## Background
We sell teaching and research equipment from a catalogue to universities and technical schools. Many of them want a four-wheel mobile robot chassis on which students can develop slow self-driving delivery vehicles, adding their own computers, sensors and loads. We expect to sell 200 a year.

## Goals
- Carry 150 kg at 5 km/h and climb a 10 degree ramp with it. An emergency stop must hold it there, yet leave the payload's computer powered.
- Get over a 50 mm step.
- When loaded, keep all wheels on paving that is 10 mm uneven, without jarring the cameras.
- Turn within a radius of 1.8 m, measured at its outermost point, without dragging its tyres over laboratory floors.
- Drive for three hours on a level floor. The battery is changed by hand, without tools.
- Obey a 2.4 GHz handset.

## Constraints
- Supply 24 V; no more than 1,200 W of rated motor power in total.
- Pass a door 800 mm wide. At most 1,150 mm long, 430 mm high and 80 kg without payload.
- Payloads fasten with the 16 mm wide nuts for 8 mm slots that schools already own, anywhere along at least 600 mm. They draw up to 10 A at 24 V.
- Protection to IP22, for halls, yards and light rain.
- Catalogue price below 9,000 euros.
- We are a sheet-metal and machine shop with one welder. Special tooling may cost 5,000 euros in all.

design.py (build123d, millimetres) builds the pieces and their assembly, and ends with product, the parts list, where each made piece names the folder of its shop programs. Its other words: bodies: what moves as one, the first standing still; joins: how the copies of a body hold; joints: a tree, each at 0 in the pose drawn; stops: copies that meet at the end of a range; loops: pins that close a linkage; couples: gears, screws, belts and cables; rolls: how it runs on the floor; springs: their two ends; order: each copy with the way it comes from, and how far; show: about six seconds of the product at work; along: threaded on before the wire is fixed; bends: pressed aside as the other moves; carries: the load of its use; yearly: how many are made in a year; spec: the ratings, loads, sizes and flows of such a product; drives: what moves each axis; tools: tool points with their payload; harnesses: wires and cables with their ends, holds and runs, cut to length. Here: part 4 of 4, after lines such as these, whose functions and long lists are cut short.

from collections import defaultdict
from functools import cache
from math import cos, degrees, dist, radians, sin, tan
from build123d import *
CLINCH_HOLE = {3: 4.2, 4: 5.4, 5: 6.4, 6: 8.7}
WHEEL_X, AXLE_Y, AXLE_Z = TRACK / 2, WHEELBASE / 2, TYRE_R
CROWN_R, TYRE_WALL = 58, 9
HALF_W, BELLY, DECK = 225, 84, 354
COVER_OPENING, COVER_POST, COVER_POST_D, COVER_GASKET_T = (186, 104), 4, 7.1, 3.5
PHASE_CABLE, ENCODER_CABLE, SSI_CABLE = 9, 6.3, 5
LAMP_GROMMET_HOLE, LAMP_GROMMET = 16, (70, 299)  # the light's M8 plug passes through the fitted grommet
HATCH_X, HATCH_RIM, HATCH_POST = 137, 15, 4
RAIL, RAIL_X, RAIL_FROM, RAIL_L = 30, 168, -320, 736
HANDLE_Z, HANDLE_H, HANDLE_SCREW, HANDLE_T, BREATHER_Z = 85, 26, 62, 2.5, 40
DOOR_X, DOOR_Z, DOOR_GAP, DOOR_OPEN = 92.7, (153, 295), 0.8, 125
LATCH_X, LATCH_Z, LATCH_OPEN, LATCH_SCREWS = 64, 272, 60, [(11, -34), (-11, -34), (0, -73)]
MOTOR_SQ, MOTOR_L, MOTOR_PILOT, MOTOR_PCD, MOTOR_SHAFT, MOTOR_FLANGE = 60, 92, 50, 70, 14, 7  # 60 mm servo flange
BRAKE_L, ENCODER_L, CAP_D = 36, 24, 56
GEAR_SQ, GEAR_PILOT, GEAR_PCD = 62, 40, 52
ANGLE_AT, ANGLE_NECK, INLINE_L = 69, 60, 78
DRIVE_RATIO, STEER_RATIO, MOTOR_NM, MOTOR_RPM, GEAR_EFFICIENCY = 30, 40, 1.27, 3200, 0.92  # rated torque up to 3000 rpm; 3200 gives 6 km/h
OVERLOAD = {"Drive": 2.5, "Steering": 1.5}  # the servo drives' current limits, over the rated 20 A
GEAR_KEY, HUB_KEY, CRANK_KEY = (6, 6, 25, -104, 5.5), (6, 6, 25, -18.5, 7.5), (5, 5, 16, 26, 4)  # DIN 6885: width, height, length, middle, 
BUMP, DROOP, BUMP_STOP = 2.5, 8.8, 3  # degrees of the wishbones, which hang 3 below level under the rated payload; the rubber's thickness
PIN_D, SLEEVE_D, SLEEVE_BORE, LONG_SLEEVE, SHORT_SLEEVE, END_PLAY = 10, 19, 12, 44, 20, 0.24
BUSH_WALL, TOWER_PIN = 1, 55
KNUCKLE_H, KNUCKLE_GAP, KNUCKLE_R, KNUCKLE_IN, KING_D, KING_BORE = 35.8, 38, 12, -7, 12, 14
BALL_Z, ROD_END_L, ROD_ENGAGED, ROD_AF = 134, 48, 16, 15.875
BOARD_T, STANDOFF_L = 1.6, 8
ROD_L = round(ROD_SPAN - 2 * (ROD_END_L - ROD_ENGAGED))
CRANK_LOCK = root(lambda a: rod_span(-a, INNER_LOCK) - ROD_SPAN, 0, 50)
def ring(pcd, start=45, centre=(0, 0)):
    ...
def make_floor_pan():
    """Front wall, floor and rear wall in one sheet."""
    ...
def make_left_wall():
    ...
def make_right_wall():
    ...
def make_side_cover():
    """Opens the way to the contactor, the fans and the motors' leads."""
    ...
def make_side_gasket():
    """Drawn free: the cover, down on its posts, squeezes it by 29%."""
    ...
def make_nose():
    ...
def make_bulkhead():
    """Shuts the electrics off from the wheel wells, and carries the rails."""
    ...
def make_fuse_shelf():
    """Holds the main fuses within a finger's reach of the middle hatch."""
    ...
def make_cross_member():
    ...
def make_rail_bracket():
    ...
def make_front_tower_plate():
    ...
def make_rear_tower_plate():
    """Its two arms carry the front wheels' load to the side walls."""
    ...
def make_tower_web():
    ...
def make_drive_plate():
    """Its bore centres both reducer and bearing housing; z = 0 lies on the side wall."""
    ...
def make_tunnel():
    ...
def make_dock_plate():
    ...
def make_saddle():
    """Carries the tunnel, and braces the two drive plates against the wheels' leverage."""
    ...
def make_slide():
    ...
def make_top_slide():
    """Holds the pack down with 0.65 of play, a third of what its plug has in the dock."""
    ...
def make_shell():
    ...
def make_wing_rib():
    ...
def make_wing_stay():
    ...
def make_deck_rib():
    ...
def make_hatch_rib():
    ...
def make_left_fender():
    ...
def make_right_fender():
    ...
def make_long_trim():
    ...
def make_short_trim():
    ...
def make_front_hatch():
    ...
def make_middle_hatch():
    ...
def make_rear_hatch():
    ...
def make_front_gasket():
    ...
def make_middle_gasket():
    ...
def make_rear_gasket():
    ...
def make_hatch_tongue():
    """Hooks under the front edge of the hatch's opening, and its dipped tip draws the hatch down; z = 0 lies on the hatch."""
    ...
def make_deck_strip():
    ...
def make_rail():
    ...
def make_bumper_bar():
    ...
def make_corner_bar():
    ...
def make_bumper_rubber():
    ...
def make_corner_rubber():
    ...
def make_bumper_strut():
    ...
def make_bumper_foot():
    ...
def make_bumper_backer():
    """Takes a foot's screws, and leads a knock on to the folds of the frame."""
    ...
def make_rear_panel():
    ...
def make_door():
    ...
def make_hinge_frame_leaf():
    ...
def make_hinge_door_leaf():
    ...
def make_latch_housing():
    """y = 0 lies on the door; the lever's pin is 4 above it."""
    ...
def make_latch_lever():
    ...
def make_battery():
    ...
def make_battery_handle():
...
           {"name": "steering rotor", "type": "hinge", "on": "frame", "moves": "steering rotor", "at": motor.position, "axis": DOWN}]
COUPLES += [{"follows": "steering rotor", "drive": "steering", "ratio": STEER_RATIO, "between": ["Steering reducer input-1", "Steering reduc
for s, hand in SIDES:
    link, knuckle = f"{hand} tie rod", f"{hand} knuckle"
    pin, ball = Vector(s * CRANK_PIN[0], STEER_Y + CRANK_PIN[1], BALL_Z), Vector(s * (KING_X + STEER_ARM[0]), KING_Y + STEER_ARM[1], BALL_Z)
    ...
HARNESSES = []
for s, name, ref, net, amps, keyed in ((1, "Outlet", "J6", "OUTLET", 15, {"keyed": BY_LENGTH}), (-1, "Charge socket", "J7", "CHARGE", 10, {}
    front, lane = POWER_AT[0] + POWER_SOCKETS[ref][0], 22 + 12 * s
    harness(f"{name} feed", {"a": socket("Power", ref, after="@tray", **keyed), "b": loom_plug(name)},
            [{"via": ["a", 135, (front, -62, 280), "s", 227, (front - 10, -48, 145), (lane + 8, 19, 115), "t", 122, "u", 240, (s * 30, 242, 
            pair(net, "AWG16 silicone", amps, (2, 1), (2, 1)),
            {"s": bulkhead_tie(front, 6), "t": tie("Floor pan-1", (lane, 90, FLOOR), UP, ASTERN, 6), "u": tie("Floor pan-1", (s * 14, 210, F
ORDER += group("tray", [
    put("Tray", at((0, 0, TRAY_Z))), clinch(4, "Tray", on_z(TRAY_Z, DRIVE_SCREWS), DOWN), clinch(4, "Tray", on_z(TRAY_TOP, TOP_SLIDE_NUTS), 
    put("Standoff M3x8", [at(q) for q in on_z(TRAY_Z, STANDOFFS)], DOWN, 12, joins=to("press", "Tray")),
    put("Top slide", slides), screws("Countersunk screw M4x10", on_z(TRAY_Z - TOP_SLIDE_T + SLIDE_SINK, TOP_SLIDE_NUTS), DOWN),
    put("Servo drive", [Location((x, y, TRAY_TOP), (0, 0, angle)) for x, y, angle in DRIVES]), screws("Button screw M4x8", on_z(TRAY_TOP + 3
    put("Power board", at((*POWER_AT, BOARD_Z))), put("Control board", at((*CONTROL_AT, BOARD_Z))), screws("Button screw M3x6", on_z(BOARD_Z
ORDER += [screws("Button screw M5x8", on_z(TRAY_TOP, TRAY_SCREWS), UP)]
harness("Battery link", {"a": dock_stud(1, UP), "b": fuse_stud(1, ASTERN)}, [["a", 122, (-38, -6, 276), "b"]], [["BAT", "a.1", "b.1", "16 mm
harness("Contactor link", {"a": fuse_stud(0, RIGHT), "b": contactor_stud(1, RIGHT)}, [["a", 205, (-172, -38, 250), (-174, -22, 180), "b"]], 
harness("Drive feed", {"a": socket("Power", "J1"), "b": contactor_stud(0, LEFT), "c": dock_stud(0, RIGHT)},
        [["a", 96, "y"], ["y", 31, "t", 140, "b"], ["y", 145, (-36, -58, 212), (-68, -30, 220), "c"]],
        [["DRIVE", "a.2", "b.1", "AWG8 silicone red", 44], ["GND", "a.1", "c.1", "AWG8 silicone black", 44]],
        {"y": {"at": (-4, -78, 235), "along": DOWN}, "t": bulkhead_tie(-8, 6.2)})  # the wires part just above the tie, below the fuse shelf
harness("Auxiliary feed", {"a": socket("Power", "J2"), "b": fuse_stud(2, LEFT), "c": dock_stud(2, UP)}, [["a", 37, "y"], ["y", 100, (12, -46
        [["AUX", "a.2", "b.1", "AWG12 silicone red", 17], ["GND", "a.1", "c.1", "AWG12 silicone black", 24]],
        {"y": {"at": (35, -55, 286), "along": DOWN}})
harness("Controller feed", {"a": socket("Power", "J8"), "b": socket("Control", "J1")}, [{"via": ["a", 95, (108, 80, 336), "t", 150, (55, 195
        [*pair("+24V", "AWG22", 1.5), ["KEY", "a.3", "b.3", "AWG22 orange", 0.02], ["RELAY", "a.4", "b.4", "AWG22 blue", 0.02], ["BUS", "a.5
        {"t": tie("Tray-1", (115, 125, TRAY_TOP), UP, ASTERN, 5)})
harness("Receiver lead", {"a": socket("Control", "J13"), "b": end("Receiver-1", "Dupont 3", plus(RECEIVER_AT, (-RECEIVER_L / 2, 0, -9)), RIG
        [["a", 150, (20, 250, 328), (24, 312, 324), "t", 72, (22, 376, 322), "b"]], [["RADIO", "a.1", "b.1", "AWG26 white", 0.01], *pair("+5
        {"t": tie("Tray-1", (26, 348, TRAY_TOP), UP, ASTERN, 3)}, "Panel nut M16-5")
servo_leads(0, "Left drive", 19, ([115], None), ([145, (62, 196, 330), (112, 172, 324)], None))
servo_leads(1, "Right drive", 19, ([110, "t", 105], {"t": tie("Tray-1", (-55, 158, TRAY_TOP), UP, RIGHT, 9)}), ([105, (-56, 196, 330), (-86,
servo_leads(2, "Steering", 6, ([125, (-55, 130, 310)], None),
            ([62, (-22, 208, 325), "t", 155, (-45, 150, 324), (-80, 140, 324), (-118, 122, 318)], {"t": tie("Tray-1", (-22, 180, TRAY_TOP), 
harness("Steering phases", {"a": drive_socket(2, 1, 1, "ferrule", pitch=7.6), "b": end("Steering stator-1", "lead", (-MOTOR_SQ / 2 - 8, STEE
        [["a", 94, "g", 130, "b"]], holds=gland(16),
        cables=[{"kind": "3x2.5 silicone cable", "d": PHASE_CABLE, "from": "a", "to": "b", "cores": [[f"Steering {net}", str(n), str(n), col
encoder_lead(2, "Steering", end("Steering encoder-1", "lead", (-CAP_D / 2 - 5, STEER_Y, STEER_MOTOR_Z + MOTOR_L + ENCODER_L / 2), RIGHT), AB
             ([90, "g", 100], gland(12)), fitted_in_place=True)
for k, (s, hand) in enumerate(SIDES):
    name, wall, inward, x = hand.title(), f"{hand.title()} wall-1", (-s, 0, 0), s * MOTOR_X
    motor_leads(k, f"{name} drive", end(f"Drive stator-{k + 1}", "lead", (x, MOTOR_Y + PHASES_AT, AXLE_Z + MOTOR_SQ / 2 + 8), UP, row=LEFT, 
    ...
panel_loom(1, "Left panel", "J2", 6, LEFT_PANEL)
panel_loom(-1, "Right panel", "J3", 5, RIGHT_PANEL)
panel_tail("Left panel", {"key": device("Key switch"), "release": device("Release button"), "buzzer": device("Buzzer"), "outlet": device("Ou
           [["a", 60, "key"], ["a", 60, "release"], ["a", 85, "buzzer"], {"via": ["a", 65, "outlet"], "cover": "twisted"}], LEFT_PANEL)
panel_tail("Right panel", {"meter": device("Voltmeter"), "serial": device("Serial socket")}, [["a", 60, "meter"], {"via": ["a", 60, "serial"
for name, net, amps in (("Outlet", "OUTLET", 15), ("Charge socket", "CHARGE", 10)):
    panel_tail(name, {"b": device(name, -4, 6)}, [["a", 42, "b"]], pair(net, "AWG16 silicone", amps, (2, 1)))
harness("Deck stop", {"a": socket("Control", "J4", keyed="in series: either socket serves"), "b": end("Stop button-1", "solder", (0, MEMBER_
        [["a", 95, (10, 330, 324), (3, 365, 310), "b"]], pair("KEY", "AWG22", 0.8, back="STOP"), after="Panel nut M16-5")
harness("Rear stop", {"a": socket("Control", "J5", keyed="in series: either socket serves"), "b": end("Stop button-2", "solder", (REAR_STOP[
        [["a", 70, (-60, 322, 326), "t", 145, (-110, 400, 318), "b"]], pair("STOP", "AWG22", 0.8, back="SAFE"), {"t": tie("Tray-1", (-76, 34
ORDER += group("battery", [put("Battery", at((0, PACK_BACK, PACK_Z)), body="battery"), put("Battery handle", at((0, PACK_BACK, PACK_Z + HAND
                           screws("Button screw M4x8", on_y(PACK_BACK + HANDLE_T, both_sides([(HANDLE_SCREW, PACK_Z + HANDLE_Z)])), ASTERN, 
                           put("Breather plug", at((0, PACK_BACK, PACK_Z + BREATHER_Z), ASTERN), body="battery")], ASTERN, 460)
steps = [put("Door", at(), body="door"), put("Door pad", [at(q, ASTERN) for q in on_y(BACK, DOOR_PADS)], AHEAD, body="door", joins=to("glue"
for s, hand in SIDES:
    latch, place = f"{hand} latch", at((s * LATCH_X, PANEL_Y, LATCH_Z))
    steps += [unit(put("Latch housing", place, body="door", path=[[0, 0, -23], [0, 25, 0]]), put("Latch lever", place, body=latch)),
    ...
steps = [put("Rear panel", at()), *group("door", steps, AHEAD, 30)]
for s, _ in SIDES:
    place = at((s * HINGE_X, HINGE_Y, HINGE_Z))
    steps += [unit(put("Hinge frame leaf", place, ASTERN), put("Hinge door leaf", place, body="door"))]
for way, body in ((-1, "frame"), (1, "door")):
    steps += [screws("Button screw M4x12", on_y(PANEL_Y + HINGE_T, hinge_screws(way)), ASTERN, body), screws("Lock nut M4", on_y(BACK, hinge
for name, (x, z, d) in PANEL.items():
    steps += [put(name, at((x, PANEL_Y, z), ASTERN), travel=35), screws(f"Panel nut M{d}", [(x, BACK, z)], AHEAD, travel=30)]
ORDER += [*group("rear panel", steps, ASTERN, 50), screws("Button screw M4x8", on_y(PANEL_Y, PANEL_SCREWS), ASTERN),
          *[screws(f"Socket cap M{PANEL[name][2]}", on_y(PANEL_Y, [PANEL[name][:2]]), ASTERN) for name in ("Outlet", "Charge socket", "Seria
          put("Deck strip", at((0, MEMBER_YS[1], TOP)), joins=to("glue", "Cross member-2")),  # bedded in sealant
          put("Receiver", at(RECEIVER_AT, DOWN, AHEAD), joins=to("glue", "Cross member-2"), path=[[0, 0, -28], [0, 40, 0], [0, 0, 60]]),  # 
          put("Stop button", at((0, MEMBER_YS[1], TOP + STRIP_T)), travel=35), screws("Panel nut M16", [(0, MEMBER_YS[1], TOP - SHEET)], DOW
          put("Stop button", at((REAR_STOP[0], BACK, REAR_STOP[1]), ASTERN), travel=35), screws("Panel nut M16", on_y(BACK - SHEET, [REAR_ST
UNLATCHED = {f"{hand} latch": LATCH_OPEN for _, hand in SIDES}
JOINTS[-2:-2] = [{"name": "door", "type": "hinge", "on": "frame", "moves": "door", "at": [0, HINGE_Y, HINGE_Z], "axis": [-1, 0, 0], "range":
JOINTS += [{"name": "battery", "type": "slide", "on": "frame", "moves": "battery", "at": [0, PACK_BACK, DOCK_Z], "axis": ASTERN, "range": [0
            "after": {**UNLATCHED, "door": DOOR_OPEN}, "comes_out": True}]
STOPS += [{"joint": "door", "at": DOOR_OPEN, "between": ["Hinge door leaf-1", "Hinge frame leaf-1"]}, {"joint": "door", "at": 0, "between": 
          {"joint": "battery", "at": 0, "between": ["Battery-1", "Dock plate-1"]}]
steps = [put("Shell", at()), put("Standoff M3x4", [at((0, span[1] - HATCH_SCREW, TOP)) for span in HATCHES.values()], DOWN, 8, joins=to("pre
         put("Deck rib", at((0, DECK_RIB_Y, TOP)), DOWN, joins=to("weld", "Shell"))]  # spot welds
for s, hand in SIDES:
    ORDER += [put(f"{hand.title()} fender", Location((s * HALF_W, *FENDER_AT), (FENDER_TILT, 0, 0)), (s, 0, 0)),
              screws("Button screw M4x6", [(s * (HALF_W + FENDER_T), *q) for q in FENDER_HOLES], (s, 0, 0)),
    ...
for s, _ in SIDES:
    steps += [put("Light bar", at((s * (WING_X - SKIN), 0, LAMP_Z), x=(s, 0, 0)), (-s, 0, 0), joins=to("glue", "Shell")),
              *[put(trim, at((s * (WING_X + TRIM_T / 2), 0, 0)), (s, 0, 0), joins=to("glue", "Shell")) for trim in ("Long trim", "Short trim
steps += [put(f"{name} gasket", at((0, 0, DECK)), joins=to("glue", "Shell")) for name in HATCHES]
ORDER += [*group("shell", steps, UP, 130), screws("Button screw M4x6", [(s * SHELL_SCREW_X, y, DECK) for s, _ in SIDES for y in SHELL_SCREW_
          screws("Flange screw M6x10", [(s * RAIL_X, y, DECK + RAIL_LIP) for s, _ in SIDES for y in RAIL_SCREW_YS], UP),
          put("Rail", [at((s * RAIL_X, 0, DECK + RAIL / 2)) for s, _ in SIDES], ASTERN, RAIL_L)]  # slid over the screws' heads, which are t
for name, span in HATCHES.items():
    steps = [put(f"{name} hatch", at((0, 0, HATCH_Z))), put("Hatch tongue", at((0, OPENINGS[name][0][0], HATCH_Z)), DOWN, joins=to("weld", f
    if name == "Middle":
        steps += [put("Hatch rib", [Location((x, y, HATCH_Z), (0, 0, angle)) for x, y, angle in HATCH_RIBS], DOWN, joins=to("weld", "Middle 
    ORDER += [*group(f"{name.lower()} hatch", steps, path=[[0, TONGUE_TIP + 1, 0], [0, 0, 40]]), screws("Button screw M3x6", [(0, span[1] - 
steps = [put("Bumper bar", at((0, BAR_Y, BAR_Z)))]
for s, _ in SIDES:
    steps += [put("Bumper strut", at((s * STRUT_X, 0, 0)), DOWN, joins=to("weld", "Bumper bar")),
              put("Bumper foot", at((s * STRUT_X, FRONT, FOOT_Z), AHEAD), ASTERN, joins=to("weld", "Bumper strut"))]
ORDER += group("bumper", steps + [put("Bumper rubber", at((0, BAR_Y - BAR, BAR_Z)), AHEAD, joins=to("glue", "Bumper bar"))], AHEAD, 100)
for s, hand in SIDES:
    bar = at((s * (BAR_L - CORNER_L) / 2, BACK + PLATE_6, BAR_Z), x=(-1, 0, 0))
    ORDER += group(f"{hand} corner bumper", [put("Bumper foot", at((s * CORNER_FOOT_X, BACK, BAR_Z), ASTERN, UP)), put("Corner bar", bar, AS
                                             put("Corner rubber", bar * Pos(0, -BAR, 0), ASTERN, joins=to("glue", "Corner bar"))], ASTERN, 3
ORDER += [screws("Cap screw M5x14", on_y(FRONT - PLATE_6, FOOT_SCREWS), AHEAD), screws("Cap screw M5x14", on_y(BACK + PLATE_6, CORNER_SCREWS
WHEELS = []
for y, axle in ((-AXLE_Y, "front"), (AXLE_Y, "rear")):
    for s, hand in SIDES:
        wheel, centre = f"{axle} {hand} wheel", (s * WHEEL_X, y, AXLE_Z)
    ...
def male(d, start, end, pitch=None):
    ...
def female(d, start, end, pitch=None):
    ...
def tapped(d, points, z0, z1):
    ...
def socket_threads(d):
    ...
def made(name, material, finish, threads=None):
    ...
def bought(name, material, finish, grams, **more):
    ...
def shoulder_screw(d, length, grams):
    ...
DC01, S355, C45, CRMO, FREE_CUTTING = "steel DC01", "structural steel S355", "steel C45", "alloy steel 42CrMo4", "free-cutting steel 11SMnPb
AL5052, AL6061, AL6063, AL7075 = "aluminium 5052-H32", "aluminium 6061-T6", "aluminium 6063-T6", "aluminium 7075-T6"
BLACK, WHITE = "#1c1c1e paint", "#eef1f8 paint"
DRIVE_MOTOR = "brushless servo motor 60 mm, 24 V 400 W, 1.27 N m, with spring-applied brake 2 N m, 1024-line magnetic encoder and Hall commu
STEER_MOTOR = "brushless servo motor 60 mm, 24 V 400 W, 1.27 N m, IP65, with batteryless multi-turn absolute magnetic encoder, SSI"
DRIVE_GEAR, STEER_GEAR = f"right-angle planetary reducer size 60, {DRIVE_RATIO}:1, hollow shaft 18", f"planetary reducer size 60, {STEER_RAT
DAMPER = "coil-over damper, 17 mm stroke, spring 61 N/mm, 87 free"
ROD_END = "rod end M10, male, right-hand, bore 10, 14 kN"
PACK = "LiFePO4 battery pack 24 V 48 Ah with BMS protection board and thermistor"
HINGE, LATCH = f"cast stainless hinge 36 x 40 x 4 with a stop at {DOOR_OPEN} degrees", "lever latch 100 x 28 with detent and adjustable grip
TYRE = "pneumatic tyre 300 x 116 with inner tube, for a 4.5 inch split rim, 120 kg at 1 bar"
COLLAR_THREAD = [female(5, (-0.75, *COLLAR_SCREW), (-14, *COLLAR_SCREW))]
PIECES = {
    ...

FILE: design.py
    "Tie rod": made("Tie rod", FREE_CUTTING, "zinc steel", [female(10, (0, 0, t * ROD_L / 2), (0, 0, t * (ROD_L / 2 - ROD_ENGAGED - 6))) for t in (1, -1)]),
    "Tray": made("Tray", AL5052, "aluminium"),
    "Power board": made("Power board", "FR4", "black plastic"),
    "Control board": made("Control board", "FR4", "green plastic"),
    "Inner rim half": made("Inner rim half", S355, BLACK),
    "Tyre": bought(TYRE, "rubber", "black rubber", 1600),
    "Inner tube": bought(TYRE, "rubber", "black rubber", 170),
    "Drive stator": bought(DRIVE_MOTOR, "aluminium", "black paint", 820),
    "Drive rotor": bought(DRIVE_MOTOR, "steel", "steel", 400),
    "Drive encoder": bought(DRIVE_MOTOR, "PA6", "black plastic", 70),
    "Steering stator": bought(STEER_MOTOR, "aluminium", "black paint", 820),
    "Steering rotor": bought(STEER_MOTOR, "steel", "steel", 400),
    "Steering encoder": bought(STEER_MOTOR, "PA6", "black plastic", 70),
    "Brake coil": bought(DRIVE_MOTOR, "steel", "zinc steel", 420),
    "Brake disc": bought(DRIVE_MOTOR, "steel", "blackened steel", 40),
    "Drive reducer": bought(DRIVE_GEAR, "aluminium", "aluminium", 1050, threads=tapped(5, ring(GEAR_PCD, 0), 0, -12) + [
        female(5, ANGLE_INPUT.from_local_coords((*q, 0)), ANGLE_INPUT.from_local_coords((*q, 12))) for q in ring(MOTOR_PCD)]),
    "Drive reducer output": bought(DRIVE_GEAR, "steel", "steel", 540),
    "Drive reducer input": bought(DRIVE_GEAR, "steel", "steel", 140, threads=COLLAR_THREAD),
    "Steering reducer": bought(STEER_GEAR, "aluminium", "aluminium", 620, threads=tapped(5, ring(GEAR_PCD, 0), 0, -12) + tapped(5, ring(MOTOR_PCD), -INLINE_L, 12 - INLINE_L)),
    "Steering reducer output": bought(STEER_GEAR, "steel", "steel", 380),
    "Steering reducer input": bought(STEER_GEAR, "steel", "steel", 140, threads=COLLAR_THREAD),
    "Damper body": bought(DAMPER, "aluminium", "black anodised aluminium", 70),
    "Damper rod": bought(DAMPER, "steel", "chrome", 75),
    "Bump stop": bought(DAMPER, "rubber", "black rubber", 2),
    "Coil spring": bought(DAMPER, "spring steel", "black paint", 190),
    "Rod end": bought(ROD_END, "zinc steel", "zinc steel", 37, threads=[male(10, (0, 0, -ROD_END_L), (0, 0, -19))]),
    "Rod end ball": bought(ROD_END, "bearing steel", "chrome", 17),
    "Battery": bought(PACK, "aluminium", "#2b2b2c paint", 10400, threads=[female(16, (0, 0, BREATHER_Z), (0, -12, BREATHER_Z), 1)] + [
        female(4, (s * HANDLE_SCREW, 0, HANDLE_Z), (s * HANDLE_SCREW, -8, HANDLE_Z)) for s in (1, -1)]),
    "Battery handle": bought("stainless bow handle 124", "stainless steel", "stainless steel", 65),
    "Breather plug": bought("breather plug M16 x 1", "stainless steel", "chrome", 25, threads=[male(16, (0, 0, 0), (0, 0, -10), 1)]),
    "Dock": bought("battery drawer connector 100 A with floating contacts and M6 studs", "PBT-GF30", "black plastic", 110),
    "Hinge frame leaf": bought(HINGE, "stainless steel", "stainless steel", 8),
    "Hinge door leaf": bought(HINGE, "stainless steel", "stainless steel", 7),

    "Latch housing": bought(LATCH, "zinc", "black paint", 60, threads=[female(3, (x, 0, z), (x, 6.2, z)) for x, z in LATCH_SCREWS]),
    "Latch lever": bought(LATCH, "zinc", "black paint", 45),
    "Servo drive": bought("brushless servo drive 24 V, 20 A, 60 A peak, CAN, with incremental, Hall and SSI feedback and a 24 V torque-off input", "aluminium", "black anodised aluminium", 300),
    "Receiver": bought("2.4 GHz radio receiver 5 V 0.2 W, i-BUS", "ABS", "black plastic", 15),
    "Fuse block": bought("two-way MIDI fuse block 32 V with fuses 60 A and 30 A", "PA6", "dark grey plastic", 95),
    "Contactor": bought("sealed DC contactor 100 A, coil 24 V 4 W", "PA6", "black plastic", 220),
    "Fan": bought("axial fan 60 x 60 x 15, 24 V 2 W", "PBT-GF30", "black plastic", 45),
    "Stop button": bought("emergency stop button 16 mm, 22 mm head, twist release, 1 NC, 24 V 3 A", "PA6", "#b3202a plastic", 20, threads=[male(16, (0, 0, 0), (0, 0, -12), 1)]),
    "Key switch": bought("key switch 22 mm, 1 NO, 24 V 5 A", "PA6", "dark grey plastic", 45, threads=[male(22, (0, 0, 0), (0, 0, -12), 1)]),
    "Voltmeter": bought("panel voltmeter 22 mm, 5 to 60 V", "PA6", "black plastic", 18, threads=[male(22, (0, 0, 0), (0, 0, -12), 1)]),
    "Outlet": bought("round panel socket 22 mm, 4 pins, 24 V 15 A and CAN", "stainless steel", "chrome", 40, threads=socket_threads(22)),
    "Charge socket": bought("round panel socket 22 mm, 2 pins, 15 A", "PA6", "grey plastic", 25, threads=socket_threads(22)),
    "Release button": bought("panel push button 16 mm, momentary, 24 V 2 A", "stainless steel", "stainless steel", 18, threads=[male(16, (0, 0, 0), (0, 0, -12), 1)]),
    "Buzzer": bought("panel buzzer 16 mm, 24 V 0.5 W", "stainless steel", "stainless steel", 15, threads=[male(16, (0, 0, 0), (0, 0, -12), 1)]),
    "Serial socket": bought("round panel socket 16 mm, 3 pins, RS-232", "stainless steel", "chrome", 15, threads=socket_threads(16)),
    "Socket cap M22": bought("screw dust cap M22 x 1", "PA6", "black plastic", 2, threads=[female(22, (0, 0, 4), (0, 0, 11), 1)]),
    "Socket cap M16": bought("screw dust cap M16 x 1", "PA6", "black plastic", 1.3, threads=[female(16, (0, 0, 4), (0, 0, 11), 1)]),
    "Panel nut M16": bought("panel nut M16 x 1", "brass", "nickel", 3, threads=[female(16, (0, 0, 0), (0, 0, 3), 1)]),
    "Panel nut M22": bought("panel nut M22 x 1", "brass", "nickel", 4, threads=[female(22, (0, 0, 0), (0, 0, 3), 1)]),
    "Light bar": bought("self-adhesive LED light bar 24 V 1.5 W with M8 socket", "PC", "#35c8c4 plastic", 20),
    "Cable gland M16": bought(f"nylon cable gland M16 x 1.5, IP68, for {PHASE_CABLE} mm cable", "PA6", "black plastic", 6, threads=[male(16, (0, 0, 0), (0, 0, -8), 1.5)]),
    "Cable gland M12": bought(f"nylon cable gland M12 x 1.5, IP68, for {SSI_CABLE} mm cable", "PA6", "black plastic", 3.5, threads=[male(12, (0, 0, 0), (0, 0, -8), 1.5)]),
    "Gland nut M16": bought("gland lock nut M16 x 1.5", "PA6", "black plastic", 1.3, threads=[female(16, (0, 0, 0), (0, 0, 5), 1.5)]),
    "Gland nut M12": bought("gland lock nut M12 x 1.5", "PA6", "black plastic", 0.8, threads=[female(12, (0, 0, 0), (0, 0, 5), 1.5)]),
    "Reducer plug": bought("push-in sealing plug 9.5", "LDPE", "black plastic", 0.4),
    "Grommet 16": bought("rubber grommet for a 16 mm hole, 16 x 12, 1.5 mm panel", "rubber", "black rubber", 1.2, flexible=True),
    "Door pad": bought("self-adhesive rubber foot 16 x 8, 4 kg", "polyurethane rubber", "black rubber", 1.3),
    "Hub cap": bought("hub dust cap 42 mm", "HDPE", "black plastic", 4),
    "Pivot bush": bought("flanged composite bush 10 x 12 x 9, flange 18", "mild steel strip with sintered bronze and PTFE lining", "tin-plated steel", 3.4),
    "Kingpin bush": bought("flanged plain bush 12 x 14 x 15, flange 20, plastic", "filled pa6 with solid lubricant", "dark grey plastic", 1.1),
    "Lip seal 35": bought("rotary shaft seal 35 x 52 x 7, type AS, nbr", "rubber", "black rubber", 18),
    "Lip seal 30": bought("rotary shaft seal 30 x 47 x 7, type AS, nbr", "rubber", "black rubber", 16),
    "Circlip 52": bought("bore circlip DIN 472 52 x 2, groove 55 x 2.15", "spring steel", "blackened spring steel", 9, flexible=True),
    "Key 6x25": bought("parallel key DIN 6885 A 6 x 6 x 25", "steel C45", "steel", 7),
    "Key 5x16": bought("parallel key DIN 6885 A 5 x 5 x 16", "steel C45", "steel", 3),
    "Shoulder screw 10x55": shoulder_screw(PIN_D, TOWER_PIN, 49),
    "Shoulder screw 10x30": shoulder_screw(10, 30, 33),
    "Shoulder screw 12x60": shoulder_screw(12, 60, 76),
    "Bearing 6205 inner ring": {"bought": "BEARING 6205"},
    "Bearing 6205 outer ring": {"bought": "BEARING 6205"},
    "Bearing 6004 inner ring": {"bought": "BEARING 6004"},
    "Bearing 6004 outer ring": {"bought": "BEARING 6004"},
    "Cap screw M4x20": {"bought": "ISO4762 M4x20"},
    "Cap screw M5x12": {"bought": "ISO4762 M5x12", "finish": "black zinc steel"},
    "Cap screw M5x14": {"bought": "ISO4762 M5x14", "finish": "black zinc steel"},
    "Cap screw M5x16": {"bought": "ISO4762 M5x16"},
    "Cap screw M6x25": {"bought": "ISO4762 M6x25"},
    "Cap screw M8x16": {"bought": "ISO4762 M8x16", "finish": "black zinc steel"},
    "Cap screw M8x20": {"bought": "ISO4762 M8x20", "finish": "black zinc steel"},
    "Cap screw M10x30": {"bought": "ISO4762 M10x30"},
    "Button screw M3x6": {"bought": "ISO7380 M3x6"},
    "Button screw M3x8": {"bought": "ISO7380 M3x8"},
    "Button screw M4x6": {"bought": "ISO7380 M4x6"},
    "Black button screw M4x6": {"bought": "ISO7380 M4x6", "finish": "black zinc steel"},
    "Button screw M4x8": {"bought": "ISO7380 M4x8"},
    "Button screw M4x12": {"bought": "ISO7380 M4x12"},
    "Button screw M5x8": {"bought": "ISO7380 M5x8"},
    "Flange screw M6x10": bought("flanged button head screw M6 x 10, ISO 7380-2, 10.9", "steel", "zinc steel", 4, threads=[male(6, (0, 0, 0), (0, 0, -10))]),
    "Countersunk screw M4x10": {"bought": "ISO10642 M4x10"},
    "Countersunk screw M8x20": {"bought": "ISO10642 M8x20"},
    "Lock nut M4": {"bought": "ISO10511 M4"},
    "Lock nut M5": {"bought": "ISO7040 M5"},
    "Lock nut M6": {"bought": "ISO7040 M6"},
    "Lock nut M8": {"bought": "ISO7040 M8"},
    "Lock nut M12": {"bought": "ISO7040 M12"},
    "Jam nut M10": {"bought": "ISO4035 M10"},
    "Washer M8": {"bought": "ISO7089 M8"},
    "Washer M10": {"bought": "ISO7089 M10"},
    "Washer M12": {"bought": "ISO7089 M12"},
    "Clinch nut M4": {"bought": "CLINCH M4"},
    "Clinch nut M5": {"bought": "CLINCH M5"},
    "Clinch nut M6": {"bought": "CLINCH M6"},
    "Stud M6x15": {"bought": "STUD M6x15"},
    "Standoff M3x4": {"bought": "STANDOFF M3x4"},
    "Stud M4x12": {"bought": "STUD M4x12"},
    "Standoff M3x8": {"bought": "STANDOFF M3x8"},
    "Standoff M4x4": {"bought": "STANDOFF M4x4"},
    "Tie mount": bought("self-adhesive cable tie mount 19 x 19", "PA6", "black plastic", 1),
}


def copies(piece, shape):
    return [place * shape for place in PLACES[piece]]


if __name__ == "__main__":
    assembly = Compound(children=[
        *copies("Floor pan", make_floor_pan()),  # Floor pan
        *copies("Left wall", make_left_wall()),  # Left wall
        *copies("Right wall", make_right_wall()),  # Right wall
        *copies("Nose", make_nose()),  # Nose
        *copies("Bulkhead", make_bulkhead()),  # Bulkhead
        *copies("Fuse shelf", make_fuse_shelf()),  # Fuse shelf
        *copies("Cross member", make_cross_member()),  # Cross member
        *copies("Rail bracket", make_rail_bracket()),  # Rail bracket
        *copies("Tunnel", make_tunnel()),  # Tunnel
        *copies("Dock plate", make_dock_plate()),  # Dock plate
        *copies("Saddle", make_saddle()),  # Saddle
        *copies("Front tower plate", make_front_tower_plate()),  # Front tower plate
        *copies("Rear tower plate", make_rear_tower_plate()),  # Rear tower plate
        *copies("Tower web", make_tower_web()),  # Tower web
        *copies("Pivot boss", make_pivot_boss()),  # Pivot boss
        *copies("Bumper backer", make_bumper_backer()),  # Bumper backer
        *copies("Drive plate", make_drive_plate()),  # Drive plate
        *copies("Slide", make_slide()),  # Slide
        *copies("Top slide", make_top_slide()),  # Top slide
        *copies("Side cover", make_side_cover()),  # Side cover
        *copies("Side gasket", make_side_gasket()),  # Side gasket
        *copies("Shell", make_shell()),  # Shell
        *copies("Wing rib", make_wing_rib()),  # Wing rib
        *copies("Wing stay", make_wing_stay()),  # Wing stay
        *copies("Deck rib", make_deck_rib()),  # Deck rib
        *copies("Left fender", make_left_fender()),  # Left fender
        *copies("Right fender", make_right_fender()),  # Right fender
        *copies("Long trim", make_long_trim()),  # Long trim
        *copies("Short trim", make_short_trim()),  # Short trim
        *copies("Front hatch", make_front_hatch()),  # Front hatch
        *copies("Front gasket", make_front_gasket()),  # Front gasket
        *copies("Middle hatch", make_middle_hatch()),  # Middle hatch
        *copies("Middle gasket", make_middle_gasket()),  # Middle gasket
        *copies("Rear hatch", make_rear_hatch()),  # Rear hatch
        *copies("Rear gasket", make_rear_gasket()),  # Rear gasket
        *copies("Hatch tongue", make_hatch_tongue()),  # Hatch tongue
        *copies("Hatch rib", make_hatch_rib()),  # Hatch rib
        *copies("Deck strip", make_deck_strip()),  # Deck strip
        *copies("Rail", make_rail()),  # Rail
        *copies("Bumper bar", make_bumper_bar()),  # Bumper bar
        *copies("Corner bar", make_corner_bar()),  # Corner bar
        *copies("Bumper rubber", make_bumper_rubber()),  # Bumper rubber
        *copies("Corner rubber", make_corner_rubber()),  # Corner rubber
        *copies("Bumper strut", make_bumper_strut()),  # Bumper strut
        *copies("Bumper foot", make_bumper_foot()),  # Bumper foot
        *copies("Rear panel", make_rear_panel()),  # Rear panel
        *copies("Door", make_door()),  # Door
        *copies("Rim half", make_rim_half()),  # Rim half
        *copies("Front hub", make_front_hub()),  # Front hub
        *copies("Rear hub", make_rear_hub()),  # Rear hub
        *copies("Bearing housing", make_bearing_housing()),  # Bearing housing
        *copies("Rear shaft", make_rear_shaft()),  # Rear shaft
        *copies("Stub axle", make_stub_axle()),  # Stub axle
        *copies("End washer", make_end_washer()),  # End washer
        *copies("Bearing spacer", make_bearing_spacer()),  # Bearing spacer
        *copies("Wishbone", make_wishbone()),  # Wishbone
        *copies("Long sleeve", make_long_sleeve()),  # Long sleeve
        *copies("Short sleeve", make_short_sleeve()),  # Short sleeve
        *copies("Damper lug", make_damper_lug()),  # Damper lug
        *copies("Damper spacer", make_damper_spacer()),  # Damper spacer
        *copies("Left upright", make_left_upright()),  # Left upright
        *copies("Right upright", make_right_upright()),  # Right upright
        *copies("Knuckle", make_knuckle()),  # Knuckle
        *copies("Steering bracket", make_steering_bracket()),  # Steering bracket
        *copies("Crank", make_crank()),  # Crank
        *copies("Tie rod", make_tie_rod()),  # Tie rod
        *copies("Tray", make_tray()),  # Tray
        *copies("Power board", make_power_board()),  # Power board
        *copies("Control board", make_control_board()),  # Control board
        *copies("Inner rim half", make_inner_rim_half()),  # Inner rim half
        *copies("Tyre", make_tyre()),  # Tyre
        *copies("Inner tube", make_inner_tube()),  # Inner tube
        *copies("Drive stator", make_stator()),  # Drive stator
        *copies("Drive rotor", make_rotor(BRAKE_L)),  # Drive rotor
        *copies("Drive encoder", make_encoder()),  # Drive encoder
        *copies("Steering stator", make_stator()),  # Steering stator
        *copies("Steering rotor", make_rotor(0)),  # Steering rotor
        *copies("Steering encoder", make_encoder()),  # Steering encoder
        *copies("Brake coil", make_brake_coil()),  # Brake coil
        *copies("Brake disc", make_brake_disc()),  # Brake disc
        *copies("Drive reducer", make_drive_reducer()),  # Drive reducer
        *copies("Drive reducer output", make_drive_output()),  # Drive reducer output
        *copies("Drive reducer input", make_reducer_input()),  # Drive reducer input
        *copies("Steering reducer", make_steering_reducer()),  # Steering reducer
        *copies("Steering reducer output", make_steering_output()),  # Steering reducer output
        *copies("Steering reducer input", make_reducer_input()),  # Steering reducer input
        *copies("Damper body", make_damper_body()),  # Damper body
        *copies("Damper rod", make_damper_rod()),  # Damper rod
        *copies("Bump stop", make_bump_stop()),  # Bump stop
        *copies("Coil spring", make_coil_spring()),  # Coil spring
        *copies("Rod end", make_rod_end()),  # Rod end
        *copies("Rod end ball", make_rod_end_ball()),  # Rod end ball
        *copies("Battery", make_battery()),  # Battery
        *copies("Battery handle", make_battery_handle()),  # Battery handle
        *copies("Breather plug", make_breather_plug()),  # Breather plug
        *copies("Dock", make_dock()),  # Dock
        *copies("Hinge frame leaf", make_hinge_frame_leaf()),  # Hinge frame leaf
        *copies("Hinge door leaf", make_hinge_door_leaf()),  # Hinge door leaf
        *copies("Latch housing", make_latch_housing()),  # Latch housing
        *copies("Latch lever", make_latch_lever()),  # Latch lever
        *copies("Servo drive", make_servo_drive()),  # Servo drive
        *copies("Receiver", make_receiver()),  # Receiver
        *copies("Fuse block", make_fuse_block()),  # Fuse block
        *copies("Contactor", make_contactor()),  # Contactor
        *copies("Fan", make_fan()),  # Fan
        *copies("Stop button", make_stop_button()),  # Stop button
        *copies("Key switch", make_key_switch()),  # Key switch
        *copies("Voltmeter", make_voltmeter()),  # Voltmeter
        *copies("Outlet", make_socket(22, 4)),  # Outlet
        *copies("Charge socket", make_socket(22, 2)),  # Charge socket
        *copies("Release button", make_release_button()),  # Release button
        *copies("Buzzer", make_buzzer()),  # Buzzer
        *copies("Serial socket", make_socket(16, 3)),  # Serial socket
        *copies("Socket cap M22", make_socket_cap(22)),  # Socket cap M22
        *copies("Socket cap M16", make_socket_cap(16)),  # Socket cap M16
        *copies("Panel nut M16", make_panel_nut(16)),  # Panel nut M16
        *copies("Panel nut M22", make_panel_nut(22)),  # Panel nut M22
        *copies("Light bar", make_light_bar()),  # Light bar
        *copies("Cable gland M16", make_gland(16, PHASE_CABLE)),  # Cable gland M16
        *copies("Cable gland M12", make_gland(12, SSI_CABLE)),  # Cable gland M12
        *copies("Gland nut M16", make_gland_nut(16)),  # Gland nut M16
        *copies("Gland nut M12", make_gland_nut(12)),  # Gland nut M12
        *copies("Reducer plug", make_reducer_plug()),  # Reducer plug
        *copies("Grommet 16", make_grommet(LAMP_GROMMET_HOLE, 12, 20)),  # Grommet 16
        *copies("Door pad", make_door_pad()),  # Door pad
        *copies("Hub cap", make_hub_cap()),  # Hub cap
        *copies("Pivot bush", make_bush(PIN_D, 9)),  # Pivot bush
        *copies("Kingpin bush", make_bush(KING_D, 15)),  # Kingpin bush
        *copies("Lip seal 35", make_lip_seal(35, 52)),  # Lip seal 35
        *copies("Lip seal 30", make_lip_seal(30, 47)),  # Lip seal 30
        *copies("Circlip 52", make_circlip()),  # Circlip 52
        *copies("Key 6x25", make_key(GEAR_KEY)),  # Key 6x25
        *copies("Key 5x16", make_key(CRANK_KEY)),  # Key 5x16
        *copies("Shoulder screw 10x55", make_shoulder_screw(PIN_D, TOWER_PIN)),  # Shoulder screw 10x55
        *copies("Shoulder screw 10x30", make_shoulder_screw(10, 30)),  # Shoulder screw 10x30
        *copies("Shoulder screw 12x60", make_shoulder_screw(12, 60)),  # Shoulder screw 12x60
        *copies("Bearing 6205 inner ring", tube(25, 33.6, 0, 15)),  # Bearing 6205 inner ring
        *copies("Bearing 6205 outer ring", make_outer_ring(25, 33.6, 52, 15)),  # Bearing 6205 outer ring
        *copies("Bearing 6004 inner ring", tube(20, 27, 0, 12)),  # Bearing 6004 inner ring
        *copies("Bearing 6004 outer ring", make_outer_ring(20, 27, 42, 12)),  # Bearing 6004 outer ring
        *copies("Cap screw M4x20", make_cap_screw(4, 20)),  # Cap screw M4x20
        *copies("Cap screw M5x12", make_cap_screw(5, 12)),  # Cap screw M5x12
        *copies("Cap screw M5x14", make_cap_screw(5, 14)),  # Cap screw M5x14
        *copies("Cap screw M5x16", make_cap_screw(5, 16)),  # Cap screw M5x16
        *copies("Cap screw M6x25", make_cap_screw(6, 25)),  # Cap screw M6x25
        *copies("Cap screw M8x16", make_cap_screw(8, 16)),  # Cap screw M8x16
        *copies("Cap screw M8x20", make_cap_screw(8, 20)),  # Cap screw M8x20
        *copies("Cap screw M10x30", make_cap_screw(10, 30)),  # Cap screw M10x30
        *copies("Button screw M3x6", make_button_screw(3, 6)),  # Button screw M3x6
        *copies("Button screw M3x8", make_button_screw(3, 8)),  # Button screw M3x8
        *copies("Button screw M4x6", make_button_screw(4, 6)),  # Button screw M4x6
        *copies("Black button screw M4x6", make_button_screw(4, 6)),  # Black button screw M4x6
        *copies("Button screw M4x8", make_button_screw(4, 8)),  # Button screw M4x8
        *copies("Button screw M4x12", make_button_screw(4, 12)),  # Button screw M4x12
        *copies("Button screw M5x8", make_button_screw(5, 8)),  # Button screw M5x8
        *copies("Flange screw M6x10", make_flange_screw(6, 10)),  # Flange screw M6x10
        *copies("Countersunk screw M4x10", make_sunk_screw(4, 10)),  # Countersunk screw M4x10
        *copies("Countersunk screw M8x20", make_sunk_screw(8, 20)),  # Countersunk screw M8x20
        *copies("Lock nut M4", make_lock_nut(4)),  # Lock nut M4
        *copies("Lock nut M5", make_lock_nut(5)),  # Lock nut M5
        *copies("Lock nut M6", make_lock_nut(6)),  # Lock nut M6
        *copies("Lock nut M8", make_lock_nut(8)),  # Lock nut M8
        *copies("Lock nut M12", make_lock_nut(12)),  # Lock nut M12
        *copies("Jam nut M10", make_jam_nut()),  # Jam nut M10
        *copies("Washer M8", tube(8.4, 16, 0, 1.6)),  # Washer M8
        *copies("Washer M10", tube(10.5, 20, 0, 2)),  # Washer M10
        *copies("Washer M12", tube(13, 24, 0, 2.5)),  # Washer M12
        *copies("Clinch nut M4", make_clinch_nut(4)),  # Clinch nut M4
        *copies("Clinch nut M5", make_clinch_nut(5)),  # Clinch nut M5
        *copies("Clinch nut M6", make_clinch_nut(6)),  # Clinch nut M6
        *copies("Stud M6x15", make_stud(6, 15)),  # Stud M6x15
        *copies("Standoff M3x4", tube(3, CLINCH_HOLE[3], 0, HATCH_POST)),  # Standoff M3x4
        *copies("Stud M4x12", make_stud(4, 12)),  # Stud M4x12
        *copies("Standoff M3x8", tube(3, CLINCH_HOLE[3], 0, STANDOFF_L)),  # Standoff M3x8
        *copies("Standoff M4x4", tube(4, COVER_POST_D, 0, COVER_POST)),  # Standoff M4x4
        *copies("Tie mount", make_tie_mount()),  # Tie mount
    ])


def drive(joint, kind, number, ratio, speed, brake):
    rated = MOTOR_NM * ratio * GEAR_EFFICIENCY
    return {"joint": joint, "by": [f"{kind} stator-{number}", f"{kind} rotor-{number}"], "rated": round(rated), "peak": round(rated * OVERLOAD[kind]), "speed": speed, "brake": brake}

product = {
    "name": "Four-wheel mobile robot chassis",
    "yearly": 200,
    "pieces": PIECES,
    "bodies": BODIES,
    "joins": JOINS,
    "joints": JOINTS,
    "loops": LOOPS,
    "stops": STOPS,
    "couples": COUPLES,
    "springs": SPRINGS,
    "bends": [["Door pad-1", "Battery handle-1"], ["Door pad-2", "Battery handle-1"]],
    "rolls": {"along": AHEAD, "wheels": WHEELS},
    "drives": [drive("rear left wheel", "Drive", 1, DRIVE_RATIO, MOTOR_RPM * 6 / DRIVE_RATIO, True), drive("rear right wheel", "Drive", 2, DRIVE_RATIO, MOTOR_RPM * 6 / DRIVE_RATIO, True),
               drive("steering", "Steering", 1, STEER_RATIO, 60, False)],
    "tools": [{"on": "Rail-1", "at": [0, 0, DECK + RAIL], "payload_kg": 150}],
    "carries": [{"on": ["Rail-1", "Rail-2"], "newtons": 1470}],
    "harnesses": HARNESSES,
    "order": ORDER,
    "show": [{"move": {"roll": 700}, "seconds": 1.6},
             {"move": {"steering": CRANK_LOCK}, "seconds": 0.7}, {"move": {"steering": -CRANK_LOCK}, "seconds": 1.2}, {"move": {"steering": 0}, "seconds": 0.7},
             {"move": {"roll": 470, "left suspension": BUMP}, "seconds": 0.5}, {"move": {"roll": 240, "left suspension": 0, "right suspension": BUMP}, "seconds": 0.5},
             {"move": {"roll": 0, "right suspension": 0}, "seconds": 0.5},
             {"move": UNLATCHED, "seconds": 0.4}, {"move": {"door": DOOR_OPEN}, "seconds": 0.7}, {"move": {"battery": 240}, "seconds": 0.9}],
    "spec": {"grams": 77800, "size": [2 * (WHEEL_X + CROWN_R), None, 380], "volts": 24, "watts": 1200, "ip": 22},
}
